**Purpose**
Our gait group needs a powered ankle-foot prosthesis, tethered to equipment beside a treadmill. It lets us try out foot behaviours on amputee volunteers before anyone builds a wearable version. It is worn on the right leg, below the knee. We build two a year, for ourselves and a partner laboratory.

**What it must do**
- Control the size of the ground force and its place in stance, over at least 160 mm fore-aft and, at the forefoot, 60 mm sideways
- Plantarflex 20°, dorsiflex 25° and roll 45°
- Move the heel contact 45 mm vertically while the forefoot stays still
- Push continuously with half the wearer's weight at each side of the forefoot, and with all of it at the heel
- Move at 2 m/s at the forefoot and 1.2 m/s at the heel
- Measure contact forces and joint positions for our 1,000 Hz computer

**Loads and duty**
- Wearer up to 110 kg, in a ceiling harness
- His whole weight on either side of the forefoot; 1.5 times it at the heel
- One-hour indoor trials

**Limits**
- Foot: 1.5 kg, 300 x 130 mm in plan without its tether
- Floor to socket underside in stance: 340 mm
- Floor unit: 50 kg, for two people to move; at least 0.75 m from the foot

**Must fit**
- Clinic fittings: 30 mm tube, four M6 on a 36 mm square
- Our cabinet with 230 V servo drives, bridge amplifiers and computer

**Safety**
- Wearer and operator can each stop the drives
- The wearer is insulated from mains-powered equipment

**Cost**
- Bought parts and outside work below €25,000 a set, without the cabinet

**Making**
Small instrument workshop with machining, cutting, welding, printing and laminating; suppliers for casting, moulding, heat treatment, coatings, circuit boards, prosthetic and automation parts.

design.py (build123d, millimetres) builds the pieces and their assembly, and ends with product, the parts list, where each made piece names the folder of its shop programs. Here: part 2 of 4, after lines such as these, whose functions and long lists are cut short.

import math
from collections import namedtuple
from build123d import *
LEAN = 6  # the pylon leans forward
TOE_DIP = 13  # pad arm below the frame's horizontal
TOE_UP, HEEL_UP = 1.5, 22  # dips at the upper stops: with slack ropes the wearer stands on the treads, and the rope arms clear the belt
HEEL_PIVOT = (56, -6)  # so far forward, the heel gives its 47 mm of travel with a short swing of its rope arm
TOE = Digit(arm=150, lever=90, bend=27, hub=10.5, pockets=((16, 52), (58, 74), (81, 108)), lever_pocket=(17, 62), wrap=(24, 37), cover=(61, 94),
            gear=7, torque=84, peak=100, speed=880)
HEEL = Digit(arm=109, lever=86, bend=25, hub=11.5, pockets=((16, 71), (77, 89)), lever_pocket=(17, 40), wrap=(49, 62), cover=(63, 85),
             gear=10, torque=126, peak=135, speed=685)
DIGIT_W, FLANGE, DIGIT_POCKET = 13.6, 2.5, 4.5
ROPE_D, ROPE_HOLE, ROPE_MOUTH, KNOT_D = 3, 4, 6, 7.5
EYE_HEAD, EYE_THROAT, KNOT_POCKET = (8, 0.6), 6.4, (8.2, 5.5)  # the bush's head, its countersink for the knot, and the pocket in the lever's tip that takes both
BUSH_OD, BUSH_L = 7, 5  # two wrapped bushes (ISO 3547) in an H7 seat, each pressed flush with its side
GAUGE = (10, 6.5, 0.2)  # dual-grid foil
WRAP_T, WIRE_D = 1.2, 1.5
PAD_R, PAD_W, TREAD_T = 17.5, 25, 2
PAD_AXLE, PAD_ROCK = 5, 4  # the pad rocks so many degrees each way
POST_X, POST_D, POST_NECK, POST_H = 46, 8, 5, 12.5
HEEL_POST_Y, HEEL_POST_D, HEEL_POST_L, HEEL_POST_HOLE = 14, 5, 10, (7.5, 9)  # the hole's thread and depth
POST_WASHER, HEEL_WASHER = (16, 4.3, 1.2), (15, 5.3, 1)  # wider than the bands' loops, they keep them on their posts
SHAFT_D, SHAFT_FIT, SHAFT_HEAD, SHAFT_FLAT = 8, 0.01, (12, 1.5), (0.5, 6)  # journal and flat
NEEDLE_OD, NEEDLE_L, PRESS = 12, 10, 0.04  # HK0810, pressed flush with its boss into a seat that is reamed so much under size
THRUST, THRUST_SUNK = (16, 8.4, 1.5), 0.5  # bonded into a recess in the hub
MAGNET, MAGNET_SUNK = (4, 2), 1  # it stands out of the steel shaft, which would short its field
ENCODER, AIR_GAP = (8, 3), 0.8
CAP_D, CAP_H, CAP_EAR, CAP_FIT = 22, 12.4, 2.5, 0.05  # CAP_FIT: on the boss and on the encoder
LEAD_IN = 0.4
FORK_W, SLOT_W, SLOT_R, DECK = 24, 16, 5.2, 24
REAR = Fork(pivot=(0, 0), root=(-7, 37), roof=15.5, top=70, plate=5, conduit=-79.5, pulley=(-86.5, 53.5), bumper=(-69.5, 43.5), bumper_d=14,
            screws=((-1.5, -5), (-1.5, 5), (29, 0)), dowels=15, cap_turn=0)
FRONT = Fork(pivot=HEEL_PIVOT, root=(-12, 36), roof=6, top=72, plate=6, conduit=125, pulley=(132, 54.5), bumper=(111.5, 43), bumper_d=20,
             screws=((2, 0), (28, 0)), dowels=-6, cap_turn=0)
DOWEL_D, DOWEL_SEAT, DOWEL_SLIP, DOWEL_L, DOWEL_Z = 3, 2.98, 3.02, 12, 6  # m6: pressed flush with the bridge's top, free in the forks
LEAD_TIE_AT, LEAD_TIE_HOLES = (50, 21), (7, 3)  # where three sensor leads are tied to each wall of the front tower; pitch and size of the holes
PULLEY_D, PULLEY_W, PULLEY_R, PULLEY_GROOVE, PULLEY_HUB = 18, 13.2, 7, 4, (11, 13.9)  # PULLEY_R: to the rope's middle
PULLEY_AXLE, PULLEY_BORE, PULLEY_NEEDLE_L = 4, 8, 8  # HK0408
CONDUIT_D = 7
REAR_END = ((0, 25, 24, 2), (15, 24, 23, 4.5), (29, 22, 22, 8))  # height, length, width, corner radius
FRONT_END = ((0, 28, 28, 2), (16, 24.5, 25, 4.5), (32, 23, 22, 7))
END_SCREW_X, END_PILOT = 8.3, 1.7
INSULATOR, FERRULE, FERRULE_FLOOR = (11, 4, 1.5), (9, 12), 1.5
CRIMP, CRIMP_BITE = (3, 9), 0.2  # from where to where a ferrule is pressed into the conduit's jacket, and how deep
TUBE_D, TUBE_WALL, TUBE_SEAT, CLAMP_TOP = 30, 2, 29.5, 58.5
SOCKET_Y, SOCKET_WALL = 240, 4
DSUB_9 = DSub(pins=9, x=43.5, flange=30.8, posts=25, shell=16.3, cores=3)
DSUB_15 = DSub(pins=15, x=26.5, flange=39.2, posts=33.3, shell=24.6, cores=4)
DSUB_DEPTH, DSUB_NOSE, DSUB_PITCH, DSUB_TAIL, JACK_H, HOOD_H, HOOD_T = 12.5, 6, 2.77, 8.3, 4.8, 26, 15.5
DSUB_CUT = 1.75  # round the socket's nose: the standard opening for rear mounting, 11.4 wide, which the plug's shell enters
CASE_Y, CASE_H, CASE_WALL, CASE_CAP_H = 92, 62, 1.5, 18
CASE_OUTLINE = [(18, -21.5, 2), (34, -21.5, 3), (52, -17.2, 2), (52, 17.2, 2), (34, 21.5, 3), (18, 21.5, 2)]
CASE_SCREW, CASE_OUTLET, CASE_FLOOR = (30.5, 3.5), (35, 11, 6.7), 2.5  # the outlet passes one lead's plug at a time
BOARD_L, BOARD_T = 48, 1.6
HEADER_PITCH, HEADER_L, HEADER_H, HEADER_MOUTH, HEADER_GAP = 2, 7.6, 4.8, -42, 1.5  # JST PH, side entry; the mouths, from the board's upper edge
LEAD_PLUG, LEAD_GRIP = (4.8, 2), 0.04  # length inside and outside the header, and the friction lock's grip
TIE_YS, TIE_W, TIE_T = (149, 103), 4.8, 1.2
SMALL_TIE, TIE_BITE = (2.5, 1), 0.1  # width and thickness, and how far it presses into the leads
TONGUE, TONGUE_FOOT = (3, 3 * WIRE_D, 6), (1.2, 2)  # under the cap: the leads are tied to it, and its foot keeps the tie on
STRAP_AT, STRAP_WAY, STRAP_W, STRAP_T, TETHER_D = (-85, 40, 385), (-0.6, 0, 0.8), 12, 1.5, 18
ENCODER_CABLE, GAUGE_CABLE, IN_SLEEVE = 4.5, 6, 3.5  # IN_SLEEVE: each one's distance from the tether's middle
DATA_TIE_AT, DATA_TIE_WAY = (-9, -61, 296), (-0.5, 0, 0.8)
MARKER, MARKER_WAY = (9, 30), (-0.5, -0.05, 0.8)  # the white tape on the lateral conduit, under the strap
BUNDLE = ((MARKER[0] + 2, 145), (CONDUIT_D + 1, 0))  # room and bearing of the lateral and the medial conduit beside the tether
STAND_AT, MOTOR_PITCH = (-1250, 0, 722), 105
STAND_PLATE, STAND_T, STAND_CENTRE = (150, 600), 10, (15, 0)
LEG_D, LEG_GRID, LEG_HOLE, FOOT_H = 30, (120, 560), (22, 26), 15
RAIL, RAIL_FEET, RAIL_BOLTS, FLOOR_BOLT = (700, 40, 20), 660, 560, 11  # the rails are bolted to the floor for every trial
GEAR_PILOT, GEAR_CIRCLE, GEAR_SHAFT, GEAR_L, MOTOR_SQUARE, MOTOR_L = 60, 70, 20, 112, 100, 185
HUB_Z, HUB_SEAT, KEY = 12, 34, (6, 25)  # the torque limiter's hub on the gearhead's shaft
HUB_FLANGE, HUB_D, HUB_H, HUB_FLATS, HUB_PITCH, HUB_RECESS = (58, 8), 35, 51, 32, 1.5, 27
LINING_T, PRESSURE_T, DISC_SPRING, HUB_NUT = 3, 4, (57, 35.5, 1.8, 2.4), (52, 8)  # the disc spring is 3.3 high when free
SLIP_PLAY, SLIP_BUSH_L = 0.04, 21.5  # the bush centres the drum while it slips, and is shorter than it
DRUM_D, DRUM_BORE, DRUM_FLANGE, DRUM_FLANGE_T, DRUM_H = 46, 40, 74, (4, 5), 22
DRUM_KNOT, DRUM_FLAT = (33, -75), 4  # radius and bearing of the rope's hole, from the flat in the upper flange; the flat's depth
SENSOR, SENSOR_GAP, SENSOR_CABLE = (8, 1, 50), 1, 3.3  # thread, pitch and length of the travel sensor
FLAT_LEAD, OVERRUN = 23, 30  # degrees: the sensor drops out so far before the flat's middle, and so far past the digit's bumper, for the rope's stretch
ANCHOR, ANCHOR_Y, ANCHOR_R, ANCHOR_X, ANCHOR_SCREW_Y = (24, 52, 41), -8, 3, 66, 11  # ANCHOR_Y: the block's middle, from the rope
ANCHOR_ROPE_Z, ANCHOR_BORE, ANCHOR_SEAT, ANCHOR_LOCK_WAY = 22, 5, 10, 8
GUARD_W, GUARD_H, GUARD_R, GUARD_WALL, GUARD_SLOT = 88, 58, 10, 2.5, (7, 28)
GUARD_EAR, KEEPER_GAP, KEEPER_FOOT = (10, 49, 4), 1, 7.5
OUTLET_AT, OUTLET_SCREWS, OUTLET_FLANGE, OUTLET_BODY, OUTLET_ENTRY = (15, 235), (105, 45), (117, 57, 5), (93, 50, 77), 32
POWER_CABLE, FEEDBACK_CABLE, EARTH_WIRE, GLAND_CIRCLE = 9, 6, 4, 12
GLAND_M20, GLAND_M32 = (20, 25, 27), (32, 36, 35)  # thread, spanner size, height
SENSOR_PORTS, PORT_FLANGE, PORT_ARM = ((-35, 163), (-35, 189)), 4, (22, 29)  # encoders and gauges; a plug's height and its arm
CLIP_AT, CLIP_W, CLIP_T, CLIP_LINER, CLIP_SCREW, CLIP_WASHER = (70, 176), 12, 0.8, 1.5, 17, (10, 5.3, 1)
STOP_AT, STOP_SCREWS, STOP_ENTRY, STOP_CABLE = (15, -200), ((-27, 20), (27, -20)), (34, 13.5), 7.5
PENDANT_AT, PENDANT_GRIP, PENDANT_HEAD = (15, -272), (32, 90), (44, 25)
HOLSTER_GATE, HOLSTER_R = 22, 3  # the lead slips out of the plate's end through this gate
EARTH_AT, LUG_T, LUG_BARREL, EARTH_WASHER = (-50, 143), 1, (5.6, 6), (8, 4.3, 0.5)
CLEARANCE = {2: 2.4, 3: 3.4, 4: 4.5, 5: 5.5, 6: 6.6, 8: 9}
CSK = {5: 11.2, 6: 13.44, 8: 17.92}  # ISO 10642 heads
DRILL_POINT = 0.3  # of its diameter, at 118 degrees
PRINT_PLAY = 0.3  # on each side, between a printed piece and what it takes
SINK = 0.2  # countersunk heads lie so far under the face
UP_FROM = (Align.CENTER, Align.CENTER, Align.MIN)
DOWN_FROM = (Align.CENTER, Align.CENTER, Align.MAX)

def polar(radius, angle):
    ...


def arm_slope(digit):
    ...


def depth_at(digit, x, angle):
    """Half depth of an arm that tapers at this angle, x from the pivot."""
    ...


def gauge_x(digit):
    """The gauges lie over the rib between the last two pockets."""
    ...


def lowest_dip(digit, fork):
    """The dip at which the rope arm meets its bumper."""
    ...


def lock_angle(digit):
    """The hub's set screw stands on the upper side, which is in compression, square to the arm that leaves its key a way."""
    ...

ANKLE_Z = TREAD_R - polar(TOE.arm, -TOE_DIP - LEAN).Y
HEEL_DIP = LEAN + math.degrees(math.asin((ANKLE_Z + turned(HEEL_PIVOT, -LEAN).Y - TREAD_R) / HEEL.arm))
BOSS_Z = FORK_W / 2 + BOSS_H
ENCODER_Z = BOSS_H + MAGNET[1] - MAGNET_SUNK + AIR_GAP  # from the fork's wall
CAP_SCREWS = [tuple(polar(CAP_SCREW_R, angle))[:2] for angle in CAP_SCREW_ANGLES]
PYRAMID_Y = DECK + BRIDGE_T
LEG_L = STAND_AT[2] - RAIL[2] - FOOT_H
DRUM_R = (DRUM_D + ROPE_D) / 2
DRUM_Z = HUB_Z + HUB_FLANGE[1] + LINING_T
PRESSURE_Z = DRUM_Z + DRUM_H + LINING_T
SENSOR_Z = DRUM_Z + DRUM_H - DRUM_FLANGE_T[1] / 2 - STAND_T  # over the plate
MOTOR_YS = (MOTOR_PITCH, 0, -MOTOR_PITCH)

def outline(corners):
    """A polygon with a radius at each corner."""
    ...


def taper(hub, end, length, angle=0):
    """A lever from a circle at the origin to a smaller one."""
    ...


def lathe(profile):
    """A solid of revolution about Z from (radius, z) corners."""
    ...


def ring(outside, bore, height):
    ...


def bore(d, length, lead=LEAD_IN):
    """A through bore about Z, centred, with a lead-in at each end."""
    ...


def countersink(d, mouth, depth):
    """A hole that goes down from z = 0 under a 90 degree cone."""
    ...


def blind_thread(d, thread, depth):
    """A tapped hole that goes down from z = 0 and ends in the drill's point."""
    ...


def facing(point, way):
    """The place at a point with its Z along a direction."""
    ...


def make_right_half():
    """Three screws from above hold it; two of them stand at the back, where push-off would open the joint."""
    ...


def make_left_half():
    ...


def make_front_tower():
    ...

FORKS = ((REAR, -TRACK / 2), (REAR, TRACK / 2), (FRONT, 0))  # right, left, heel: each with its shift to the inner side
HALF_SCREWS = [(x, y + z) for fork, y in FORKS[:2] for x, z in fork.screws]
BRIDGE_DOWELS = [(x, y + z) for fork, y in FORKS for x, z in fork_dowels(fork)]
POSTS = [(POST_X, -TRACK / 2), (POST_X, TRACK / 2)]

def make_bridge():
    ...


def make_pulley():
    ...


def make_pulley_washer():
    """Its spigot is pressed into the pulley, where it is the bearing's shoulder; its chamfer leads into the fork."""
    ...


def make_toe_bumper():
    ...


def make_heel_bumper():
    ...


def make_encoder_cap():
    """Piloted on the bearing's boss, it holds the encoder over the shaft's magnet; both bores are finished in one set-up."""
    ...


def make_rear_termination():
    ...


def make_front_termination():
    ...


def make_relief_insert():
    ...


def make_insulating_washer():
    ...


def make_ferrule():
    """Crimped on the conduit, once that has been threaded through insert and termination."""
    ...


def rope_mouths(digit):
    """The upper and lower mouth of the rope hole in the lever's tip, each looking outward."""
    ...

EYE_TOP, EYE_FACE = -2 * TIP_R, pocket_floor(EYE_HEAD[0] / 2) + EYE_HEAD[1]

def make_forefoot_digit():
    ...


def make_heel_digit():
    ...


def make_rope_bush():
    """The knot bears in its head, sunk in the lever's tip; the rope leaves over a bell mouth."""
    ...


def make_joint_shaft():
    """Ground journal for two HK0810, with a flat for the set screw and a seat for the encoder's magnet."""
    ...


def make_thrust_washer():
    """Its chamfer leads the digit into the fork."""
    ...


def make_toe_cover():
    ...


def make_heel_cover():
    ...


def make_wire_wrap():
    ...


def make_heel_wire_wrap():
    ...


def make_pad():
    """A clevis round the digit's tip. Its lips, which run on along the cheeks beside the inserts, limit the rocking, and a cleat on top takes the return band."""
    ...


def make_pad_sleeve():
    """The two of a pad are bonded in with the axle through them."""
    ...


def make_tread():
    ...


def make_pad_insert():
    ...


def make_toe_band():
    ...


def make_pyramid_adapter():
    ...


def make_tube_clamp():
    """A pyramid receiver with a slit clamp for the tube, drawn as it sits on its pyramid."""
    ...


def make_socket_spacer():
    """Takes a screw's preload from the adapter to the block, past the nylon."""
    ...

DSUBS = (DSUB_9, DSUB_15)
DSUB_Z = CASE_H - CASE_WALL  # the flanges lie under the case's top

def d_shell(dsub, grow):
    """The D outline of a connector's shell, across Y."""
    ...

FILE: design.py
def dsub_seat(dsub, height):
    """The two connectors stand back to back."""
    return Pos(dsub.x, 0, height) * Rot(0, 0, 180 if dsub is DSUB_9 else 0)


def case_room(grow=0):
    """A bay for each connector with its board."""
    with BuildSketch() as room:
        for dsub in DSUBS:
            with Locations((dsub.x, 0)):
                Rectangle(DSUB_DEPTH + 0.6 + 2 * grow, dsub.flange + 0.7 + 2 * grow)
        with Locations(((DSUB_9.x + DSUB_15.x) / 2, 0)):
            Rectangle(DSUB_9.x - DSUB_15.x, DSUB_9.flange + 0.7 + 2 * grow)
    return room.sketch


def make_panel_case():
    with BuildPart() as case:
        extrude(outline(CASE_OUTLINE), amount=CASE_H, dir=(0, 0, 1))
        with Locations(*[(14.5, 0, y - CASE_Y) for y in TIE_YS]):  # saddles on the pylon
            Box(8, 22, 10)
        Cylinder(TUBE_D / 2, CASE_H, align=UP_FROM, mode=Mode.SUBTRACT)
        extrude(case_room(), amount=DSUB_Z, dir=(0, 0, 1), mode=Mode.SUBTRACT)
        for dsub in DSUBS:
            extrude(dsub_seat(dsub, CASE_H) * d_shell(dsub, DSUB_CUT), amount=CASE_WALL, both=True, mode=Mode.SUBTRACT)
            with Locations((dsub.x, -dsub.posts / 2, CASE_H), (dsub.x, dsub.posts / 2, CASE_H)):
                Cylinder(1.6, CASE_WALL, align=DOWN_FROM, mode=Mode.SUBTRACT)
        with Locations(facing((CASE_SCREW[0], 0, CASE_SCREW[1]), (0, 1, 0))):
            Hole(CLEARANCE[2] / 2)
    return case.part


TONGUE_X = CASE_OUTLET[0] - CASE_OUTLET[2] / 2  # the tongue's face, flush with the back of the outlet
TONGUE_TIE_Z = -CASE_CAP_H - TONGUE[2]  # the tie lies on the tongue's foot


def make_panel_cap():
    """Closes the case from below, holds the boards' lower corners and leads the wires in. Their pull ends at its tongue."""
    with BuildPart() as cap:
        loft([Pos(CASE_OUTLET[0], 0, -CASE_CAP_H) * outline([(-10, -12, 2), (0, -12.5, 3), (11, -11, 2), (11, 11, 2), (0, 12.5, 3), (-10, 12, 2)]), outline(CASE_OUTLINE)], ruled=True)
        extrude(case_room(-PRINT_PLAY), amount=7, dir=(0, 0, 1))
        extrude(case_room(-PRINT_PLAY - CASE_WALL), amount=7, dir=(0, 0, 1), mode=Mode.SUBTRACT)
        for z, size in ((CASE_FLOOR - CASE_CAP_H, (15, 18)), (0, (26, 27))):
            with BuildSketch(Plane.XY.offset(z)):
                with Locations((CASE_OUTLET[0], 0)):
                    Rectangle(*size)
        loft(ruled=True, mode=Mode.SUBTRACT)
        with BuildSketch():
            with Locations((CASE_OUTLET[0], 0)):
                RectangleRounded(CASE_OUTLET[2], CASE_OUTLET[1], 1.5)
        extrude(amount=-CASE_CAP_H, mode=Mode.SUBTRACT)
        for grow, height in ((0, TONGUE[2]), (TONGUE_FOOT[0], -TONGUE_FOOT[1])):
            with BuildSketch(Plane.XY.offset(TONGUE_TIE_Z)):
                with Locations((TONGUE_X, 0)):
                    RectangleRounded(TONGUE[0] + grow, TONGUE[1] + 2 * grow, WIRE_D / 2, align=(Align.MAX, Align.CENTER))
            extrude(amount=height)
        for side in (-1, 1):
            with Locations((CASE_SCREW[0] - 0.5, side * (DSUB_15.flange / 2 - 3), 0)):
                Box(5, 6, 7, align=UP_FROM)
        with Locations(facing((CASE_SCREW[0], 0, CASE_SCREW[1]), (0, 1, 0))):
            Hole(END_PILOT / 2)
        with Locations(*[(dsub.x, 0, DSUB_Z - DSUB_TAIL - BOARD_L - PRINT_PLAY) for dsub in DSUBS]):
            Box(BOARD_T + 2 * PRINT_PLAY, 60, 10, align=UP_FROM, mode=Mode.SUBTRACT)
    return cap.part


def terminal_board(dsub):
    """Its upper edge lies between the connector's two rows of solder cups."""
    with BuildPart() as board:
        Box(dsub.flange, BOARD_L, BOARD_T, align=(Align.CENTER, Align.MAX, Align.MIN))
    return board.part


def make_encoder_board():
    return terminal_board(DSUB_9)


def make_gauge_board():
    return terminal_board(DSUB_15)


def header_width(dsub):
    return HEADER_PITCH * (dsub.cores - 1) + 3.9


def header_xs(dsub):
    """One keyed header for each digit's lead."""
    return [n * (header_width(dsub) + HEADER_GAP) for n in (-1, 0, 1)]


def lead_plug(dsub, less=0):
    """JST PH housing, from its header's mouth; the lead leaves along -Y. A rib keys it."""
    inside, outside = LEAD_PLUG
    with BuildPart() as plug:
        with Locations((0, 0, 0.6)):
            Box(header_width(dsub) - 1.2 - less, inside, HEADER_H - 1.2 - less, align=(Align.CENTER, Align.MIN, Align.MIN))
            Box(header_width(dsub) - 5, inside - 1, HEADER_H - 0.6, align=(Align.CENTER, Align.MIN, Align.MIN))
        with Locations((0, 0, 0.3)):
            Box(header_width(dsub), outside, HEADER_H - 0.3, align=(Align.CENTER, Align.MAX, Align.MIN))
    return plug.part


def lead_header(dsub):
    with BuildPart() as header:
        Box(header_width(dsub), HEADER_L, HEADER_H, align=(Align.CENTER, Align.MIN, Align.MIN))
        add(lead_plug(dsub, LEAD_GRIP), mode=Mode.SUBTRACT)
    return header.part


def dsub_socket(dsub):
    with BuildPart() as socket:
        with BuildSketch():
            RectangleRounded(DSUB_DEPTH, dsub.flange, 1)
        extrude(amount=-1)
        extrude(d_shell(dsub, 0), amount=DSUB_NOSE, dir=(0, 0, 1))
        Box(8.5, dsub.shell + 0.5, 5.5, align=DOWN_FROM)
        for x, count in ((1, dsub.pins // 2 + 1), (-1, dsub.pins // 2)):
            with Locations((x * (BOARD_T + 1.1) / 2, 0, 0)), GridLocations(0, DSUB_PITCH, 1, count):
                Box(1.1, 1.1, DSUB_TAIL + 3, align=DOWN_FROM)
        with GridLocations(0, dsub.posts, 1, 2):
            Cylinder(2.4, 4, align=DOWN_FROM)
            Hole(1.5)
    return socket.part


def dsub_plug(dsub):
    with BuildPart() as plug:
        with BuildSketch():
            RectangleRounded(HOOD_T, dsub.flange + 0.4, 2.5)
        extrude(amount=HOOD_H)
        fillet(plug.faces().sort_by(Axis.Z)[-1].edges(), 1)
        for z, width, depth in ((HOOD_H - 1, dsub.posts - 8, 11), (HOOD_H + 14, 9, 8)):  # the cable's boot
            with BuildSketch(Plane.XY.offset(z)):
                RectangleRounded(depth, width, 3.5)
        loft(ruled=True)
        extrude(d_shell(dsub, 0.6), amount=DSUB_NOSE - 0.1, dir=(0, 0, -1))
        extrude(d_shell(dsub, 0.05), amount=DSUB_NOSE, dir=(0, 0, -1), mode=Mode.SUBTRACT)
        with GridLocations(0, dsub.posts, 1, 2):
            Hole(1.6)
    return plug.part


def make_jack_post():
    with BuildPart() as post:
        with BuildSketch():
            RegularPolygon(2.4, 6, major_radius=False)
        extrude(amount=JACK_H)
        Cylinder(1.5, 6, align=DOWN_FROM)
        with Locations((0, 0, 0.7)):
            Cylinder(1.5, JACK_H, align=UP_FROM, mode=Mode.SUBTRACT)
    return post.part


def make_thumbscrew():
    with BuildPart() as screw:
        add(lathe([(0, -HOOD_H - 3), (1.5, -HOOD_H - 3), (1.5, 0), (2.5, 0), (2.5, 3), (3, 4), (3, 10.5), (2.5, 11), (0, 11)]))
        with Locations((0, 0, 11)):
            Box(0.8, 7, 3, mode=Mode.SUBTRACT)
    return screw.part


def make_cable_tie():
    """Drawn tight round the pylon and the case."""
    touch = polar(TUBE_D / 2, 110)
    with BuildSketch() as bundle:
        add(outline(CASE_OUTLINE))
        Circle(TUBE_D / 2)
        Polygon((touch.X, -touch.Y), (19, -21.3), (19, 21.3), (touch.X, touch.Y), align=None)
    with BuildPart() as tie:
        with BuildSketch():
            add(outline([(x + TIE_T * (x > 40), y + math.copysign(TIE_T, y), r + TIE_T) for x, y, r in CASE_OUTLINE]))
            Circle(TUBE_D / 2 + TIE_T)
            out = polar(TUBE_D / 2 + TIE_T, 110)
            Polygon((out.X, -out.Y), (19, -21.4 - TIE_T), (19, 21.4 + TIE_T), (out.X, out.Y), align=None)
            with Locations((46, 21)):
                Rectangle(6, 4.5, rotation=-13)  # the ratchet head
            add(bundle.sketch, mode=Mode.SUBTRACT)
        extrude(amount=TIE_W / 2, both=True)
    return tie.part


def small_tie(depth, width, radius):
    """Drawn tight round a rectangle that starts at the origin and runs along X, with its ratchet head at the far end."""
    band, t = SMALL_TIE
    with BuildPart() as tie:
        with BuildSketch():
            with Locations((depth / 2, 0)):
                RectangleRounded(depth + 2 * t, width + 2 * t, radius + t)
                RectangleRounded(depth, width, radius, mode=Mode.SUBTRACT)
        extrude(amount=band)
        with Locations((depth + t / 2, 0, band / 2)):
            Box(3.5, 4, 4.5, align=(Align.MIN, Align.CENTER, Align.CENTER))
    return tie.part


def make_wire_tie():
    """Presses the six sensor leads, in two rows, against the cap's tongue."""
    return small_tie(TONGUE[0] + 2 * WIRE_D - TIE_BITE, TONGUE[1], WIRE_D / 2)


def make_lead_tie():
    """Through two holes in a wall of the front tower, it presses three sensor leads against that wall."""
    pitch, d = LEAD_TIE_HOLES
    return small_tie((FORK_W - SLOT_W) / 2 + WIRE_D - TIE_BITE, pitch - math.sqrt(d ** 2 - SMALL_TIE[0] ** 2), 0.1)


def make_data_tie():
    """Round the two data cables, which lie side by side along X."""
    with BuildPart() as tie:
        with BuildSketch():
            SlotOverall(ENCODER_CABLE + GAUGE_CABLE + 2 * TIE_T + 0.6, GAUGE_CABLE + 2 * TIE_T + 0.2)
            with Locations((9, 0)):
                Rectangle(5, 6)  # the ratchet head
            SlotOverall(ENCODER_CABLE + GAUGE_CABLE + 0.6, GAUGE_CABLE + 0.2, mode=Mode.SUBTRACT)
        extrude(amount=TIE_W / 2, both=True)
    return tie.part


def make_marker():
    with BuildPart() as tape:
        Cylinder(MARKER[0] / 2, MARKER[1])
        Hole(CONDUIT_D / 2 + 0.1)
    return tape.part


def make_strap():
    """Round the tether and the two rear conduits."""
    with BuildPart() as strap:
        with BuildSketch():
            for grow, mode in ((STRAP_T, Mode.ADD), (0, Mode.SUBTRACT)):
                for d, angle in BUNDLE:
                    add(taper(TETHER_D / 2 + 1 + grow, d / 2 + 0.5 + grow, (TETHER_D + d) / 2, angle), mode=mode)
        extrude(amount=STRAP_W / 2, both=True)
    return strap.part


# ---- Motor stand

LEGS = [(STAND_CENTRE[0] + x * LEG_GRID[0] / 2, STAND_CENTRE[1] + y * LEG_GRID[1] / 2) for x in (-1, 1) for y in (-1, 1)]
GEAR_HOLES = [tuple(polar(GEAR_CIRCLE / 2, angle))[:2] for angle in (45, 135, 225, 315)]
GEAR_SCREWS = [(x, y + at) for at in MOTOR_YS for x, y in GEAR_HOLES]
ANCHOR_SCREWS = [(ANCHOR_X, at + DRUM_R + side * ANCHOR_SCREW_Y) for at in MOTOR_YS for side in (-1, 1)]
OUTLET_HOLES = [(x * OUTLET_SCREWS[0] / 2, y * OUTLET_SCREWS[1] / 2) for x in (-1, 1) for y in (-1, 1)]
GUARD_HOLES = [(side * GUARD_EAR[0], side * GUARD_EAR[1]) for side in (-1, 1)]
GUARD_SCREWS = [(x, y + at) for at in MOTOR_YS for x, y in GUARD_HOLES]
BOX_SCREWS = [(STOP_AT[0] + x, STOP_AT[1] + y) for x, y in STOP_SCREWS]
HOUSING_SCREWS = [(OUTLET_AT[0] + x, OUTLET_AT[1] + y) for x, y in OUTLET_HOLES]
CLIP_HOLE = (CLIP_AT[0], CLIP_AT[1] + CLIP_SCREW)
STAND_THREADS = ((6, ANCHOR_SCREWS), (5, [*HOUSING_SCREWS, CLIP_HOLE]), (4, [*GUARD_SCREWS, *BOX_SCREWS, EARTH_AT]))
PORT_THREAD = (16, 1.5)
RAIL_LEGS = [STAND_CENTRE[0] + side * LEG_GRID[0] / 2 for side in (-1, 1)]
DRUM_ANCHOR = tuple(polar(*DRUM_KNOT))[:2]
KEYWAY = GEAR_SHAFT / 2 + 2.8  # DIN 6885, key 6 x 6


def stand_plan():
    """With the openings for the gearheads' pilots, and an open holster for the wearer's stop button."""
    with BuildSketch() as plan:
        with Locations(STAND_CENTRE):
            RectangleRounded(*STAND_PLATE, 10)
        with Locations(PENDANT_AT):
            Circle(PENDANT_GRIP[0] / 2 + 0.5, mode=Mode.SUBTRACT)
            Rectangle(HOLSTER_GATE, STAND_PLATE[1], align=(Align.CENTER, Align.MAX), mode=Mode.SUBTRACT)
        fillet([corner for corner in plan.vertices() if abs(abs(corner.X - PENDANT_AT[0]) - HOLSTER_GATE / 2) < 0.01], HOLSTER_R)
        with Locations(*[(0, y) for y in MOTOR_YS]):
            Circle(GEAR_PILOT / 2 + 0.3, mode=Mode.SUBTRACT)
    return plan.sketch


def make_stand_plate():
    with BuildPart() as plate:
        extrude(stand_plan(), amount=STAND_T)
        for d, places in ((CLEARANCE[6], GEAR_SCREWS), (PORT_THREAD[0], SENSOR_PORTS), *STAND_THREADS):
            with Locations(*places):
                Hole(d / 2)
        with Locations(*[(x, y, STAND_T) for x, y in LEGS]):
            add(countersink(CLEARANCE[8], CSK[8] + 2 * SINK, STAND_T), mode=Mode.SUBTRACT)
    return plate.part


def make_stand_leg():
    with BuildPart() as leg:
        Cylinder(LEG_D / 2, LEG_L, align=UP_FROM)
        with Locations(facing((0, 0, 0), (0, 0, -1)), facing((0, 0, LEG_L), (0, 0, 1))):
            add(blind_thread(8, *LEG_HOLE), mode=Mode.SUBTRACT)
    return leg.part


def make_stand_rail():
    """Spreads the feet evenly about the motors, in the direction in which the tether pulls."""
    with BuildPart() as rail:
        Box(*RAIL, align=UP_FROM)
        for span, d in ((RAIL_FEET, 8), (RAIL_BOLTS, FLOOR_BOLT)):
            with GridLocations(span, 0, 2, 1):
                Hole(d / 2)
        with Locations(*[facing((x, 0, 0), (0, 0, -1)) for x in RAIL_LEGS]):
            add(countersink(CLEARANCE[8], CSK[8] + 2 * SINK, RAIL[2]), mode=Mode.SUBTRACT)
    return rail.part


def make_drum_guard():
    """Shuts in drum and rope up to the anchor. Its inner ring keeps a slack rope between the flanges."""
    length, keeper = GUARD_W / 2 + ANCHOR_X - ANCHOR[0] / 2 - 0.5, DRUM_FLANGE / 2 + KEEPER_GAP
    with BuildPart() as guard:
        for wall, mode in ((0, Mode.ADD), (GUARD_WALL, Mode.SUBTRACT)):
            with BuildSketch():
                with Locations(((length - GUARD_W) / 2, 0)):
                    RectangleRounded(length - 2 * wall, GUARD_W - 2 * wall, GUARD_R - wall)
            extrude(amount=GUARD_H - wall, mode=mode)
        fillet(guard.faces().sort_by(Axis.Z)[-1].edges(), 2)
        with Locations((0, 0, KEEPER_FOOT)):
            add(ring(2 * keeper + 4, 2 * keeper, GUARD_H - GUARD_WALL - KEEPER_FOOT))
        with BuildSketch():
            with Locations(*[(x, y / 2) for x, y in GUARD_HOLES]):
                SlotCenterToCenter(GUARD_EAR[1], 10, rotation=90)
            Rectangle(GUARD_W, GUARD_W - 2 * GUARD_WALL, mode=Mode.SUBTRACT)
            with Locations(*GUARD_HOLES):
                Circle(CLEARANCE[4] / 2, mode=Mode.SUBTRACT)
        extrude(amount=GUARD_EAR[2])
        with Locations((0, DRUM_R)):
            Box(length, *GUARD_SLOT, align=(Align.MIN, Align.CENTER, Align.MIN), mode=Mode.SUBTRACT)
        Box(length, SENSOR[0] + 1, SENSOR_Z + SENSOR[0] / 2 + 0.5, align=(Align.MIN, Align.CENTER, Align.MIN), mode=Mode.SUBTRACT)
    return guard.part


def make_drum():
    """Clamped between the torque limiter's linings. The travel sensor reads the rim of its upper flange, and drops out at the flat."""
    flange, barrel, (low, high) = DRUM_FLANGE / 2, DRUM_D / 2, DRUM_FLANGE_T
    with BuildPart() as drum:
        add(lathe([(0, 0), (flange, 0), (flange, low), (barrel, low), (barrel, DRUM_H - high), (flange, DRUM_H - high), (flange, DRUM_H), (0, DRUM_H)]))
        with Locations((0, 0, DRUM_H / 2)):
            add(bore(DRUM_BORE, DRUM_H), mode=Mode.SUBTRACT)
        with Locations((flange, 0, DRUM_H)):
            Box(2 * DRUM_FLAT, DRUM_FLANGE, high, align=DOWN_FROM, mode=Mode.SUBTRACT)
        with Locations((*DRUM_ANCHOR, DRUM_H)):
            add(countersink(ROPE_HOLE, ROPE_MOUTH, high), mode=Mode.SUBTRACT)
    return drum.part


def make_slip_hub():
    """The torque limiter's keyed hub: a flange, a seat for the drum's bush, flats that drive the pressure plate, and the adjusting nut's thread."""
    (flange, t), r = HUB_FLANGE, HUB_D / 2
    with BuildPart() as hub:
        add(lathe([(HUB_RECESS / 2, HUB_SEAT), (0, HUB_SEAT), (0, 0), (flange / 2, 0), (flange / 2, t), (r, t), (r, HUB_H - 1), (r - 1, HUB_H), (HUB_RECESS / 2, HUB_H)]))
        with Locations((0, 0, HUB_SEAT / 2)):
            add(bore(GEAR_SHAFT, HUB_SEAT), mode=Mode.SUBTRACT)
        Box(KEYWAY, KEY[0], HUB_SEAT, align=(Align.MIN, Align.CENTER, Align.MIN), mode=Mode.SUBTRACT)
        with Locations((0, 0, PRESSURE_Z - HUB_Z - 2)), GridLocations(0, HUB_FLATS + 4, 1, 2):
            Box(HUB_D, 4, HUB_H, align=UP_FROM, mode=Mode.SUBTRACT)
    return hub.part


def make_slip_plate():
    with BuildPart() as plate:
        Cylinder(HUB_FLANGE[0] / 2, PRESSURE_T, align=UP_FROM)
        with BuildSketch():
            Circle(HUB_D / 2 + 0.1)
            Rectangle(HUB_FLANGE[0], HUB_FLATS + 0.1, mode=Mode.INTERSECT)
        extrude(amount=PRESSURE_T, mode=Mode.SUBTRACT)
    return plate.part


def make_slip_spring():
    outside, inside, t, height = DISC_SPRING
    return lathe([(inside / 2, height - t), (outside / 2, 0), (outside / 2, t), (inside / 2, height)])


def make_slip_nut():
    with BuildPart() as slotted:
        add(ring(HUB_NUT[0], HUB_D, HUB_NUT[1]))
        with PolarLocations(HUB_NUT[0] / 2, 4):
            Box(4, 5, HUB_NUT[1], align=UP_FROM, mode=Mode.SUBTRACT)
    return slotted.part


def make_travel_sensor():
    """From its sensing face; the lead leaves its far end."""
    return pin(SENSOR[0], SENSOR[2], 0.5)


def make_sensor_nut():
    """ISO 4035, M8 x 1."""
    with BuildPart() as thin:
        with BuildSketch():
            RegularPolygon(6.5, 6, major_radius=False)
            Circle(SENSOR[0] / 2, mode=Mode.SUBTRACT)
        extrude(amount=4)
    return thin.part


ANCHOR_FIT = FERRULE[0] + 0.1
ANCHOR_LOCK_X = ANCHOR[0] / 2 - ANCHOR_SEAT + sum(CRIMP) / 2  # the set screw bears in the ferrule's waist


def make_conduit_anchor():
    with BuildPart() as anchor:
        with BuildSketch():
            with Locations((0, ANCHOR_Y)):
                RectangleRounded(ANCHOR[0], ANCHOR[1], ANCHOR_R)
        extrude(amount=ANCHOR[2])
        with GridLocations(0, 2 * ANCHOR_SCREW_Y, 1, 2):
            Hole(CLEARANCE[6] / 2)
        with Locations(facing((ANCHOR[0] / 2, 0, ANCHOR_ROPE_Z), (1, 0, 0))):
            Hole(ANCHOR_BORE / 2)
            add(countersink(ANCHOR_FIT, ANCHOR_FIT + 2 * LEAD_IN, ANCHOR_SEAT), mode=Mode.SUBTRACT)
        with Locations((ANCHOR_LOCK_X, 0, ANCHOR_ROPE_Z)):
            Cylinder(2, ANCHOR[2], align=UP_FROM, mode=Mode.SUBTRACT)
        with Locations((ANCHOR_LOCK_X, 0, ANCHOR[2])):
            add(lathe([(0, 0), (0, -ANCHOR_LOCK_WAY - DRILL_POINT * CLEARANCE[4]), (CLEARANCE[4] / 2, -ANCHOR_LOCK_WAY), (CLEARANCE[4] / 2, 0)]), mode=Mode.SUBTRACT)
        with Locations(facing((0, -DRUM_R, SENSOR_Z), (1, 0, 0))):
            Hole(SENSOR[0] / 2)  # M8 x 1
    return anchor.part

def make_gearhead():
    """Planetary gearhead 80, with the motor's flange."""
    with BuildPart() as housing:
        add(lathe([(0, -GEAR_L), (40, -GEAR_L), (40, 0), (GEAR_PILOT / 2, 0), (GEAR_PILOT / 2, 3), (0, 3)]))
        with BuildSketch(Plane.XY.offset(-GEAR_L)):
            RectangleRounded(MOTOR_SQUARE, MOTOR_SQUARE, 12)
        extrude(amount=14)
        add(lathe([(0, -GEAR_L), (20, -GEAR_L), (20, -72), (32, -72), (32, -40), (12.55, -40), (12.55, 3), (0, 3)]), mode=Mode.SUBTRACT)
        with Locations(*GEAR_HOLES):
            Cylinder(3, 14, align=DOWN_FROM, mode=Mode.SUBTRACT)
    return housing.part


def make_gearhead_output():
    """Planet carrier and keyed output shaft."""
    end = HUB_Z + HUB_SEAT - 0.5
    with BuildPart() as shaft:
        add(lathe([(0, -50), (8.5, -50), (8.5, -70), (31, -70), (31, -40.1), (12.5, -40.1), (12.5, HUB_Z), (GEAR_SHAFT / 2 - 0.01, HUB_Z),
                   (GEAR_SHAFT / 2 - 0.01, end - 0.5), (GEAR_SHAFT / 2 - 0.5, end), (3, end), (3, end - 18), (0, end - 18)]))
        with BuildSketch(Plane.YZ.offset(GEAR_SHAFT / 2 - 3.5)):
            with Locations((0, HUB_Z + HUB_SEAT / 2)):
                SlotOverall(KEY[1], KEY[0], rotation=90)
        extrude(amount=5, mode=Mode.SUBTRACT)
    return shaft.part


MOTOR_END = -GEAR_L - MOTOR_L
MOTOR_SOCKETS = ((-22, MOTOR_END + 60), (22, MOTOR_END + 22))  # power and feedback, on the back


def make_motor_case():
    with BuildPart() as case:
        with BuildSketch(Plane.XY.offset(-GEAR_L)) as section:
            Rectangle(MOTOR_SQUARE, MOTOR_SQUARE)
            chamfer(section.vertices(), 14)
        extrude(amount=40 - MOTOR_L)
        with Locations((0, 0, MOTOR_END)):
            Cylinder(MOTOR_SQUARE / 2 - 3, 40, align=UP_FROM)  # the encoder's cover
        with Locations(*[facing((-38, y, z), (-1, 0, 0)) for y, z in MOTOR_SOCKETS]):
            Cylinder(11, 32, align=UP_FROM)
        add(lathe([(0, MOTOR_END + 20), (8.55, MOTOR_END + 20), (8.55, MOTOR_END + 55), (25.5, MOTOR_END + 55), (25.5, -GEAR_L - 20), (8.55, -GEAR_L - 20),
                   (8.55, -GEAR_L), (0, -GEAR_L)]), mode=Mode.SUBTRACT)
    return case.part


def make_motor_rotor():
    """Magnet rotor, whose shaft ends in the gearhead's sun pinion."""
    return lathe([(0, MOTOR_END + 21), (8.5, MOTOR_END + 21), (8.5, MOTOR_END + 55.1), (25, MOTOR_END + 55.1), (25, -GEAR_L - 20.1), (8.5, -GEAR_L - 20.1),
                  (8.5, -73), (8, -73), (8, -51), (0, -51)])


def make_key():
    """DIN 6885 A."""
    with BuildPart() as key:
        with BuildSketch():
            SlotOverall(KEY[1], KEY[0])
        extrude(amount=KEY[0])
        chamfer(key.edges().group_by(Axis.Z)[0] + key.edges().group_by(Axis.Z)[-1], 0.3)
    return key.part


def entries(x, z):
    """The places of a box's two glands, at its back and its front."""
    return [Location(Plane((side * x, 0, z), x_dir=(0, 1, 0), z_dir=(side, 0, 0))) for side in (-1, 1)]


OUTLET_ENTRIES, STOP_ENTRIES = entries(OUTLET_BODY[0] / 2, OUTLET_ENTRY), entries(*STOP_ENTRY)
POWER_HOLES = [(polar(GLAND_CIRCLE / 2, angle), POWER_CABLE) for angle in (180, 60, 300)] + [(polar(GLAND_CIRCLE * 0.7, 240), EARTH_WIRE)]
SIGNAL_HOLES = [(polar(GLAND_CIRCLE / 2, angle), d) for angle, d in zip((135, 315, 45, 225), (FEEDBACK_CABLE,) * 3 + (STOP_CABLE,))]
SIGNAL_HOLES += [(polar(GLAND_CIRCLE * 0.73, angle), SENSOR_CABLE) for angle in (180, 90, 0)]


def make_base_connector():
    """Heavy-duty surface housing, size 16B, closed underneath, with two M32 entries and its modular insert."""
    length, width, height = OUTLET_BODY
    with BuildPart() as housing:
        with BuildSketch():
            RectangleRounded(*OUTLET_FLANGE[:2], 4)
        extrude(amount=OUTLET_FLANGE[2])
        with BuildSketch():
            RectangleRounded(length, width, 4)
        extrude(amount=height)
        with Locations((0, 0, OUTLET_FLANGE[2])):
            Box(length - 12, width - 6, height - 20, align=UP_FROM, mode=Mode.SUBTRACT)
        with BuildSketch(Plane.XY.offset(height)):
            RectangleRounded(80, 34, 4)
        extrude(amount=8)
        with Locations((0, 0, height + 8)), GridLocations(14.6, 0, 5, 1):
            Box(11, 26, 12, mode=Mode.SUBTRACT)
        with Locations(*OUTLET_HOLES):
            Hole(CLEARANCE[5] / 2)
        with Locations(*OUTLET_ENTRIES):
            Cylinder(GLAND_M32[0] / 2, 14, mode=Mode.SUBTRACT)
    return housing.part


def cable_gland(d, flats, height, holes):
    """Tightened on its cables; d is its thread."""
    with BuildPart() as gland:
        add(lathe([(0, -8), (d / 2, -8), (d / 2, 0), (flats / 2 - 0.5, 0), (flats / 2 - 0.5, 0.74 * height), (0.375 * d, height), (0, height)]))
        for z, share in ((1, 0.2), (2 + 0.2 * height, 0.36)):
            with BuildSketch(Plane.XY.offset(z)):
                RegularPolygon(flats / 2, 6, major_radius=False)
            extrude(amount=share * height)
        for at, cable_d in holes:
            with Locations(at):
                Hole(cable_d / 2 + 0.05)
    return gland.part


def make_sensor_port():
    """M12 bulkhead feed-through: a socket on top, and pins underneath for the cabinet's lead."""
    r = PORT_THREAD[0] / 2
    return lathe([(0, -27), (6, -27), (6, -15), (r, -15), (r, 0), (10, 0), (10, PORT_FLANGE), (6, PORT_FLANGE), (6, -5), (0, -5)])


def make_sensor_plug():
    """Angled M12 plug, moulded on its cable, which leaves along X; from its socket's face."""
    height, arm = PORT_ARM
    with BuildPart() as plug:
        add(lathe([(0, -8), (6, -8), (6, 0), (7.5, 0), (7.5, 10), (6.5, 10), (6.5, height + 6), (0, height + 6)]))
        with Locations(facing((0, 0, height), (1, 0, 0))):
            add(lathe([(0, 0), (5.5, 0), (5.5, arm - 12), (4, arm), (0, arm)]))
    return plug.part


CLIP_Z = TETHER_D / 2 + CLIP_LINER + CLIP_T  # the tether's height over the plate
CLIP_LEGS = 2 * CLIP_T + 0.2


def make_tether_clip():
    """The P-clip's steel band; the tether runs along Y."""
    r, bend, upper, end = CLIP_Z - CLIP_T / 2, 1.5 + CLIP_T / 2, CLIP_LEGS - CLIP_T / 2, CLIP_SCREW + CLIP_W / 2
    fall = math.degrees(math.asin((CLIP_Z - upper - bend) / (r + bend)))
    with BuildPart() as band:
        with BuildLine(Plane.XZ) as path:
            Line((end, CLIP_T / 2), (0, CLIP_T / 2))
            CenterArc((0, CLIP_Z), r, -90, -270 - fall)
            CenterArc((polar(r + bend, fall).X, upper + bend), bend, 180 - fall, 90 + fall)
            Line((polar(r + bend, fall).X, upper), (end, upper))
        with BuildSketch(Plane((end, 0, CLIP_T / 2), x_dir=(0, 1, 0), z_dir=(-1, 0, 0))):
            Rectangle(CLIP_W, CLIP_T)
        sweep(path=path.line)
        with Locations((CLIP_SCREW, 0)):
            Hole(CLIP_WASHER[1] / 2)
        fillet(band.edges().filter_by(Axis.Z).group_by(Axis.X)[-1], 0.4 * CLIP_W)
    return band.part


def make_clip_liner():
    with BuildPart() as liner:
        with BuildSketch(Plane.YZ):
            with Locations((0, CLIP_T + CLIP_LINER / 2)):
                Rectangle(CLIP_W + 2.4, CLIP_LINER)
        revolve(axis=Axis((0, 0, CLIP_Z), (0, 1, 0)), revolution_arc=297)
    return liner.part


def make_stop_box():
    with BuildPart() as box:
        with BuildSketch():
            RectangleRounded(68, 68, 5)
        extrude(amount=27)
        with BuildSketch(Plane.XY.offset(2.5)):
            RectangleRounded(63, 63, 3.75)
        extrude(amount=27, mode=Mode.SUBTRACT)
        with Locations(*STOP_SCREWS):
            Hole(CLEARANCE[4] / 2)
        with Locations(*STOP_ENTRIES):
            Cylinder(GLAND_M20[0] / 2, 10, mode=Mode.SUBTRACT)
    return box.part


def make_stop_lid():
    with BuildPart() as lid:
        with BuildSketch(Plane.XY.offset(27)):
            RectangleRounded(68, 68, 5)
        extrude(amount=26)
        fillet(lid.edges().group_by(Axis.Z)[-1], 2)
        with BuildSketch(Plane.XY.offset(27)):
            RectangleRounded(63, 63, 3.75)
        extrude(amount=23.5, mode=Mode.SUBTRACT)
        with Locations((0, 0, 53)):
            Cylinder(11.1, 10, mode=Mode.SUBTRACT)
            with GridLocations(55, 55, 2, 2):  # sunk lid screws
                Cylinder(3, 3, mode=Mode.SUBTRACT)
    return lid.part


def make_stop_collar():
    with BuildPart() as collar:
        add(lathe([(0, 43), (11, 43), (11, 44), (14.5, 44), (14.5, 50.5), (11, 50.5), (11, 53), (14.75, 53), (14.75, 64), (0, 64)]))
        fillet(collar.edges().group_by(Axis.Z)[-1], 1.2)
        with Locations((0, 0, 64)):
            Cylinder(9.15, 12, mode=Mode.SUBTRACT)
    return collar.part


def make_stop_button():
    with BuildPart() as button:
        with Locations((0, 0, 73)):
            Cylinder(20, 19, align=UP_FROM)
        fillet(button.edges().group_by(Axis.Z)[-1], 9.5)
        fillet(button.edges().group_by(Axis.Z)[0], 1.5)
        with Locations((0, 0, 63.2)):
            Cylinder(9, 26, align=UP_FROM)
    return button.part


def make_pendant():
    """The wearer's hand-held stop; between trials it hangs by its head in the stand's holster."""
    (grip, length), (head, height) = PENDANT_GRIP, PENDANT_HEAD
    with BuildPart() as pendant:
        add(lathe([(0, -length - 20), (6, -length - 20), (grip / 2 - 4, -length), (grip / 2, 4 - length), (grip / 2, 0), (head / 2, 0), (head / 2, height), (0, height)]))
        fillet(pendant.edges().group_by(Axis.Z)[-1], 2)
        with Locations((0, 0, height)):
            Cylinder(9.15, 12, mode=Mode.SUBTRACT)
    return pendant.part


def make_pendant_button():
    with BuildPart() as button:
        with Locations((0, 0, PENDANT_HEAD[1] + 6)):
            Cylinder(15, 14, align=UP_FROM)
        fillet(button.edges().group_by(Axis.Z)[-1], 7)
        with Locations((0, 0, PENDANT_HEAD[1] - 1)):
            Cylinder(9, 8, align=UP_FROM)
    return button.part


# ---- Standard parts

def with_socket(profile, flats, top, depth):
    with BuildPart() as screw:
        add(lathe(profile))
        with BuildSketch(Plane.XY.offset(top)):
            RegularPolygon(flats / 2, 6, major_radius=False)
        extrude(amount=-depth, mode=Mode.SUBTRACT)
    return screw.part


def shank(d, length):
    tip = min(0.12 * d, 0.6)
    return [(0, -length), (d / 2 - tip, -length), (d / 2, tip - length)]


def cap_screw(d, length):
    """ISO 4762."""
    head, flats = {2: (3.8, 1.5), 4: (7, 3), 5: (8.5, 4), 6: (10, 5)}[d]
    return with_socket([*shank(d, length), (d / 2, 0), (head / 2, 0), (head / 2, 0.9 * d), (0.45 * head, d), (0, d)], flats, d, 0.55 * d)


def button_screw(length):
    """ISO 7380, M4."""
    return with_socket([*shank(4, length), (2, 0), (3.8, 0), (3.8, 0.35), (3.45, 0.9), (1.55, 2.2), (0, 2.2)], 2.5, 2.2, 1.3)


def countersunk_screw(d, length):
    """ISO 10642."""
    return with_socket([*shank(d, length), (d / 2, (d - CSK[d]) / 2), (CSK[d] / 2, 0), (0, 0)], {5: 3, 6: 4, 8: 5}[d], 0, 0.44 * d)


def set_screw(d, length):
    """ISO 4026."""
    return with_socket([*shank(d, length), (d / 2, 0), (0, 0)], d / 2, 0, 0.39 * length)


def shoulder_screw(d, length, thread_length):
    """The shoulder ends at z = 0; the thread is one size smaller."""
    head, high, m = 2 * d - 1, d - 1, d - 1
    return with_socket([*shank(m, thread_length), (m / 2, 0), (d / 2 - 0.01, 0), (d / 2 - 0.01, length), (head / 2, length), (head / 2, length + high - 0.4),
                        (head / 2 - 0.4, length + high), (0, length + high)], d / 2, length + high, high / 2)


def tapping_screw(length):
    """Pan head, 2.2 mm."""
    with BuildPart() as screw:
        add(lathe([(0, -length), (0.2, -length), (1.1, 1.76 - length), (1.1, 0), (2.1, 0), (2.1, 1.05), (1.4, 1.83), (0, 1.83)]))
        with Locations((0, 0, 1.83)):
            Box(2.2, 0.5, 1.9, mode=Mode.SUBTRACT)
            Box(0.5, 2.2, 1.9, mode=Mode.SUBTRACT)
    return screw.part


def nut(d):
    """ISO 10511, with a nylon insert."""
    flats, height, collar = {3: (5.5, 2.4, 4), 4: (7, 3.2, 5)}[d]
    with BuildPart() as part:
        with BuildSketch():
            RegularPolygon(flats / 2, 6, major_radius=False)
            Circle(d / 2, mode=Mode.SUBTRACT)
        extrude(amount=height)
        add(lathe([(d / 2, height), (0.47 * flats, height), (0.47 * flats, collar - 0.5), (0.4 * flats, collar), (d / 2, collar)]))
    return part.part


def pin(d, length, lead):
    return lathe([(0, 0), (d / 2 - lead, 0), (d / 2, lead), (d / 2, length - lead), (d / 2 - lead, length), (0, length)])


def needle_cup(shaft, length):
    """The drawn cup of an HK needle bearing, centred."""
    with BuildPart() as cup:
        Cylinder(shaft / 2 + 2, length)
        fillet(cup.edges().filter_by(GeomType.CIRCLE), 0.4)
        Cylinder(shaft / 2 + 1.5, length - 1, mode=Mode.SUBTRACT)
        Hole(shaft / 2 + 0.3)
    return cup.part


def needle_cage(shaft, length, count):
    middle = shaft / 2 + 0.75
    with BuildPart() as needles:
        Cylinder(middle + 0.375, length - 1.2)
        Hole(middle - 0.3)
        with PolarLocations(middle, count):
            Cylinder(0.74, length - 2.2)
    return needles.part


def make_strain_gauge():
    with BuildPart() as gauge:
        Box(GAUGE[0], GAUGE[2], GAUGE[1], align=(Align.CENTER, Align.MIN, Align.CENTER))
    return gauge.part


def make_knot():
    with BuildPart() as knot:
        Sphere(KNOT_D / 2)
    return knot.part


def make_earth_lug():
    """Crimp ring terminal M4; the wire leaves along -X."""
    with BuildPart() as lug:
        with BuildSketch():
            Circle(4.25)
            Rectangle(7.6, 3.4, align=(Align.MAX, Align.CENTER))
            Circle(2.15, mode=Mode.SUBTRACT)
        extrude(amount=LUG_T)
        with Locations(facing((-7, 0, LUG_BARREL[0] / 2), (-1, 0, 0))):
            add(ring(LUG_BARREL[0], LUG_BARREL[0] - 2 * LUG_T, LUG_BARREL[1]))
    return lug.part


def make_rubber_foot():
    return lathe([(0, -FOOT_H), (12, -FOOT_H), (15, 0), (4, 0), (4, 20), (0, 20)])


# ---- Places

FOOT = Pos(0, 0, ANKLE_Z) * Rot(LEAN, 0, 0)
UPRIGHT = FOOT * Rot(0, 0, -90)
SIDE = UPRIGHT * Rot(90, 0, 0)
FLIP, STAND = Rot(180, 0, 0), Pos(*STAND_AT)
FORK_AT = [SIDE * Pos(0, 0, -shift) for _, shift in FORKS]
DIGIT_AT = [FORK_AT[0] * Rot(0, 0, -TOE_DIP), FORK_AT[1] * Rot(0, 0, -TOE_DIP), SIDE * Pos(*HEEL_PIVOT) * Rot(0, 180, 0) * Rot(0, 0, -HEEL_DIP)]
LOWER, UPPER = UPRIGHT * Pos(0, 0, PYRAMID_Y), UPRIGHT * Pos(0, 0, SOCKET_Y) * FLIP
SOCKET, CASE = UPRIGHT * Pos(0, 0, SOCKET_Y), UPRIGHT * Pos(0, 0, CASE_Y)
STRAP = Location(Plane(STRAP_AT, x_dir=(0, 1, 0), z_dir=STRAP_WAY))
IN_STRAP = [(STRAP * Pos(polar((TETHER_D + d) / 2, angle))).position for d, angle in BUNDLE]
MARKER_AT = facing(IN_STRAP[0], MARKER_WAY)
DATA_TIE = Location(Plane(DATA_TIE_AT, x_dir=Vector(DATA_TIE_WAY).cross(Vector(-1, 0, 0)), z_dir=DATA_TIE_WAY))
OUTLET, STOP, PENDANT = (STAND * Pos(*at, STAND_T) for at in (OUTLET_AT, STOP_AT, PENDANT_AT))
PORTS = [STAND * Pos(*at, STAND_T) for at in SENSOR_PORTS]
CLIP = STAND * Pos(*CLIP_AT, STAND_T) * Rot(0, 0, 90)
RAILS = [STAND * Pos(0, side * LEG_GRID[1] / 2, -LEG_L - RAIL[2]) for side in (-1, 1)]
HEEL_POST_AT = SIDE * facing((FRONT.root[0], HEEL_POST_Y, 0), (-1, 0, 0))

# One record for each of the three axes. Along Z of "across" and of "shaft" lies the side with the screw heads and the shaft's head.
Axle = namedtuple("Axle", "name digit fork frame at across shaft pad end motor")
AXLES = []
for name, digit, (fork, shift), frame, at, y, side, head in zip(("lateral", "medial", "heel"), (TOE, TOE, HEEL), FORKS, FORK_AT, DIGIT_AT, MOTOR_YS, (1, -1, -1), (1, -1, 1)):
    AXLES.append(Axle(name, digit, fork, frame, at, Rot(0, 90 - 90 * side, 0), at * Rot(0, 0, lock_angle(digit)) * Rot(90 - 90 * head, 0, 0),
                      at * Pos(digit.arm, 0), UPRIGHT * Pos(fork.conduit, shift, fork.top), STAND * Pos(0, y, 0)))
TOES, HEEL_AXLE = AXLES[:2], AXLES[2]
KNOT_RISE = KNOT_D / math.sqrt(2) - ROPE_MOUTH / 2  # the knot lies in the drum's countersink
KNOT_IN_TIP = EYE_FACE + KNOT_D / math.sqrt(2) - EYE_THROAT / 2  # and in that of the rope's bush
LEAD_TIES = [UPRIGHT * Pos(LEAD_TIE_AT[0], side * SLOT_W / 2, LEAD_TIE_AT[1] - SMALL_TIE[0] / 2) * Rot(0, 0, 90 * side) for side in (-1, 1)]


def cap_place(axle):
    return axle.frame * Pos(*axle.fork.pivot) * Rot(0, 0, axle.fork.cap_turn) * axle.across * Rot(0, 180, 0) * Pos(0, 0, FORK_W / 2)


def cross_place(axle, point):
    return axle.frame * Pos(*point) * axle.across


def pad_screw_place(axle):
    return axle.pad * (Rot(0, 180, 0) if axle.name == "medial" else Rot())


def anchor_place(axle):
    return axle.motor * Pos(ANCHOR_X, DRUM_R, STAND_T)


def board_place(dsub):
    """The two boards face each other."""
    way = 1 if dsub is DSUB_15 else -1
    return CASE * Location(Plane((dsub.x - way * BOARD_T / 2, 0, DSUB_Z - DSUB_TAIL), x_dir=(0, way, 0), z_dir=(way, 0, 0)))


def header_places(dsub):
    """For the lateral, the medial and the heel digit's lead."""
    right, middle, left = header_xs(dsub)[::1 if dsub is DSUB_15 else -1]
    return [board_place(dsub) * Pos(x, HEADER_MOUTH, BOARD_T) for x in (right, left, middle)]


def end_height(axle):
    return (FRONT_END if axle.digit is HEEL else REAR_END)[-1][0]


def point(place, *local):
    return list((place * Pos(*local)).position)


def way(place, *local):
    return list((Vector(point(place, *local)) - place.position).normalized())


def rope_arm(axle):
    """The rope's distance from the digit's axis, as drawn."""
    tip = Vector(point(axle.at, *rope_mouths(axle.digit)[0][0]))
    line = (Vector(point(axle.frame, axle.fork.conduit, axle.fork.pulley[1])) - tip).normalized()
    return (tip - axle.at.position).cross(line).length


def dips(axle):
    """The digit's range from the stance: positive presses the pad down."""
    now, top = (TOE_DIP, TOE_UP) if axle.digit is TOE else (HEEL_DIP, HEEL_UP)
    return [round(top - now, 1), round(lowest_dip(axle.digit, axle.fork) - now, 1)]


def drum_turn(axle):
    """The drum is set so that its flat reaches the travel sensor just after the digit has reached its bumper."""
    return -round(dips(axle)[1] * rope_arm(axle) / DRUM_R + OVERRUN + FLAT_LEAD)


def drum_place(axle):
    return axle.motor * Pos(0, 0, DRUM_Z) * Rot(0, 0, drum_turn(axle))


def sensor_place(axle):
    return axle.motor * facing((DRUM_FLANGE / 2 + SENSOR_GAP, 0, STAND_T + SENSOR_Z), (1, 0, 0))


if __name__ == "__main__":
    toe, toe_cover, heel_cover, wrap, gauge = make_forefoot_digit(), make_toe_cover(), make_heel_cover(), make_wire_wrap(), make_strain_gauge()
    shaft, thrust, cup, cage, magnet = make_joint_shaft(), make_thrust_washer(), needle_cup(SHAFT_D, NEEDLE_L), needle_cage(SHAFT_D, NEEDLE_L, 15), pin(*MAGNET, 0.2)
    cap, encoder, cap_m2, lock = make_encoder_cap(), pin(*ENCODER, 0.2), cap_screw(2, 6), set_screw(4, 6)
    pulley, pulley_axle = make_pulley(), shoulder_screw(PULLEY_AXLE, FORK_W, 5)
    pulley_cup, pulley_cage = needle_cup(PULLEY_AXLE, PULLEY_NEEDLE_L), needle_cage(PULLEY_AXLE, PULLEY_NEEDLE_L, 8)
    pulley_washer, toe_bumper, bumper_screw, nut_m3, nut_m4 = make_pulley_washer(), make_toe_bumper(), cap_screw(4, 30), nut(3), nut(4)
    rear_end, relief, insulator, ferrule, end_screw = make_rear_termination(), make_relief_insert(), make_insulating_washer(), make_ferrule(), tapping_screw(13)
    pad, tread, cushion, bush, pad_axle = make_pad(), make_tread(), make_pad_insert(), ring(BUSH_OD, PAD_AXLE + 0.03, BUSH_L), shoulder_screw(PAD_AXLE, PAD_W, 6)
    toe_band, rope_bush, knot, dowel = make_toe_band(), make_rope_bush(), make_knot(), pin(DOWEL_D, DOWEL_L, 0.3)
    half_screw, tower_screw, foot_screw, socket_screw = cap_screw(5, 16), countersunk_screw(5, 25), countersunk_screw(6, 12), countersunk_screw(6, 40)
    pad_sleeve, post_washer, post_screw, spacer = make_pad_sleeve(), ring(*POST_WASHER), button_screw(8), make_socket_spacer()
    encoder_header, encoder_lead, gauge_header, gauge_lead = (make(dsub) for dsub in DSUBS for make in (lead_header, lead_plug))
    pyramid, clamp, grip, clamp_bolt = make_pyramid_adapter(), make_tube_clamp(), set_screw(8, 12), cap_screw(5, 16)
    jack, thumbscrew, tie, lead_tie, case_screw = make_jack_post(), make_thumbscrew(), make_cable_tie(), make_lead_tie(), tapping_screw(6.5)
    leg, rubber_foot, leg_screw, gear_screw, anchor_screw = make_stand_leg(), make_rubber_foot(), countersunk_screw(8, 25), cap_screw(6, 20), cap_screw(6, 50)
    gearhead, output, motor, rotor, drum, key = make_gearhead(), make_gearhead_output(), make_motor_case(), make_motor_rotor(), make_drum(), make_key()
    anchor, drum_washer, drum_screw, small_screw = make_conduit_anchor(), ring(26, 6.6, 2), cap_screw(6, 16), cap_screw(4, 12)
    slip_hub, slip_plate, slip_spring, slip_nut = make_slip_hub(), make_slip_plate(), make_slip_spring(), make_slip_nut()
    lining, slip_bush = ring(HUB_FLANGE[0], HUB_D + 0.2, LINING_T), ring(DRUM_BORE - SLIP_PLAY, HUB_D + SLIP_PLAY, SLIP_BUSH_L)
    travel_sensor, sensor_nut = make_travel_sensor(), make_sensor_nut()
    rail, rail_screw, guard, housing_screw = make_stand_rail(), countersunk_screw(8, 35), make_drum_guard(), cap_screw(5, 12)
    port, port_plug, stop_gland = make_sensor_port(), make_sensor_plug(), cable_gland(*GLAND_M20, [((0, 0), STOP_CABLE)])
    BOTH, HALVES = (-1, 1), (Rot(), FLIP)
    JACKS = [CASE * Pos(dsub.x, side * dsub.posts / 2, CASE_H) for dsub in DSUBS for side in BOTH]

    assembly = Compound(children=[
        UPRIGHT * Pos(0, 0, DECK) * make_bridge(),  # Bridge-1
        FORK_AT[0] * make_right_half(),  # Right half-1
        FORK_AT[1] * make_left_half(),  # Left half-1
        FORK_AT[2] * make_front_tower(),  # Front tower-1
        *[UPRIGHT * Pos(x, y, PYRAMID_Y - DOWEL_L) * dowel for x, y in BRIDGE_DOWELS],  # Dowel
        *[UPRIGHT * Pos(x, y, PYRAMID_Y) * half_screw for x, y in HALF_SCREWS],  # Half screw
        *[SIDE * facing((x, FRONT.roof + SINK, z), (0, -1, 0)) * tower_screw for x, z in FRONT.screws],  # Tower screw
        HEEL_POST_AT * shoulder_screw(HEEL_POST_D, HEEL_POST_L, 6),  # Heel post-1
        HEEL_POST_AT * Pos(0, 0, HEEL_POST_L - HEEL_WASHER[2]) * ring(*HEEL_WASHER),  # Heel post washer-1
        *[UPRIGHT * Pos(x, y, DECK + POST_H) * post_washer for x, y in POSTS],  # Post washer
        *[UPRIGHT * Pos(x, y, DECK + POST_H + POST_WASHER[2]) * post_screw for x, y in POSTS],  # Post screw
        *[a.shaft * Pos(0, 0, side * (BOSS_Z - NEEDLE_L / 2)) * cup for a in AXLES for side in BOTH],  # Joint bearing
        *[a.shaft * Pos(0, 0, side * (BOSS_Z - NEEDLE_L / 2)) * cage for a in AXLES for side in BOTH],  # Joint needles
        *[cap_place(a) * cap for a in AXLES],  # Encoder cap
        *[cap_place(a) * Pos(0, 0, ENCODER_Z) * encoder for a in AXLES],  # Encoder
        *[cap_place(a) * Pos(x, y, CAP_EAR) * cap_m2 for a in AXLES for x, y in CAP_SCREWS],  # Cap screw
        *[cross_place(a, a.fork.pulley) * pulley for a in AXLES],  # Pulley
        *[cross_place(a, a.fork.pulley) * pulley_cup for a in AXLES],  # Pulley bearing
        *[cross_place(a, a.fork.pulley) * pulley_cage for a in AXLES],  # Pulley needles
        *[cross_place(a, a.fork.pulley) * half * Pos(0, 0, PULLEY_HUB[1] / 2) * pulley_washer for a in AXLES for half in HALVES],  # Pulley washer
        *[cross_place(a, a.fork.pulley) * Pos(0, 0, -FORK_W / 2) * pulley_axle for a in AXLES],  # Pulley axle
        *[cross_place(a, a.fork.pulley) * FLIP * Pos(0, 0, FORK_W / 2) * nut_m3 for a in AXLES],  # Pulley nut
        *[cross_place(a, REAR.bumper) * toe_bumper for a in TOES],  # Toe bumper
        cross_place(HEEL_AXLE, FRONT.bumper) * make_heel_bumper(),  # Heel bumper-1
        *[cross_place(a, a.fork.bumper) * Pos(0, 0, FORK_W / 2) * bumper_screw for a in AXLES],  # Bumper screw
        *[cross_place(a, a.fork.bumper) * FLIP * Pos(0, 0, FORK_W / 2) * nut_m4 for a in AXLES],  # Bumper nut
        *[a.end * rear_end for a in TOES],  # Rear termination
        HEEL_AXLE.end * make_front_termination(),  # Front termination-1
        *[a.end * Pos(side * END_SCREW_X, 0, -a.fork.plate) * FLIP * end_screw for a in AXLES for side in BOTH],  # Termination screw
        *[a.end * insulator for a in AXLES],  # Insulating washer
        *[a.end * Pos(0, 0, INSULATOR[2]) * ferrule for a in AXLES],  # Ferrule
        *[a.end * Pos(0, 0, end_height(a)) * relief for a in AXLES],  # Relief insert
        *[a.at * toe for a in TOES],  # Forefoot digit
        HEEL_AXLE.at * make_heel_digit(),  # Heel digit-1
        *[a.shaft * shaft for a in AXLES],  # Joint shaft
        *[a.shaft * Pos(0, 0, MAGNET_SUNK - MAGNET[1] - BOSS_Z) * magnet for a in AXLES],  # Magnet
        *[a.shaft * facing((SHAFT_D / 2 - SHAFT_FLAT[0] + 6, 0, 0), (1, 0, 0)) * lock for a in AXLES],  # Set screw
        *[a.at * half * Pos(0, 0, DIGIT_W / 2 - THRUST_SUNK) * thrust for a in AXLES for half in HALVES],  # Thrust washer
        *[a.at * half * Pos(gauge_x(a.digit), depth_at(a.digit, gauge_x(a.digit), arm_slope(a.digit))) * Rot(0, 0, -arm_slope(a.digit)) * gauge for a in AXLES for half in HALVES],  # Strain gauge
        *[a.at * half * toe_cover for a in TOES for half in HALVES],  # Toe cover
        *[HEEL_AXLE.at * half * heel_cover for half in HALVES],  # Heel cover
        *[a.at * wrap for a in TOES],  # Wire wrap
        HEEL_AXLE.at * make_heel_wire_wrap(),  # Heel wire wrap-1
        *[a.at * facing(*rope_mouths(a.digit)[1]) * rope_bush for a in AXLES],  # Rope bush
        *[a.at * facing(*rope_mouths(a.digit)[1]) * Pos(0, 0, KNOT_IN_TIP) * knot for a in AXLES],  # Knot
        *[a.pad * half * Pos(0, 0, DIGIT_W / 2 - BUSH_L) * bush for a in AXLES for half in HALVES],  # Pad bush
        *[a.pad * pad for a in AXLES],  # Pad
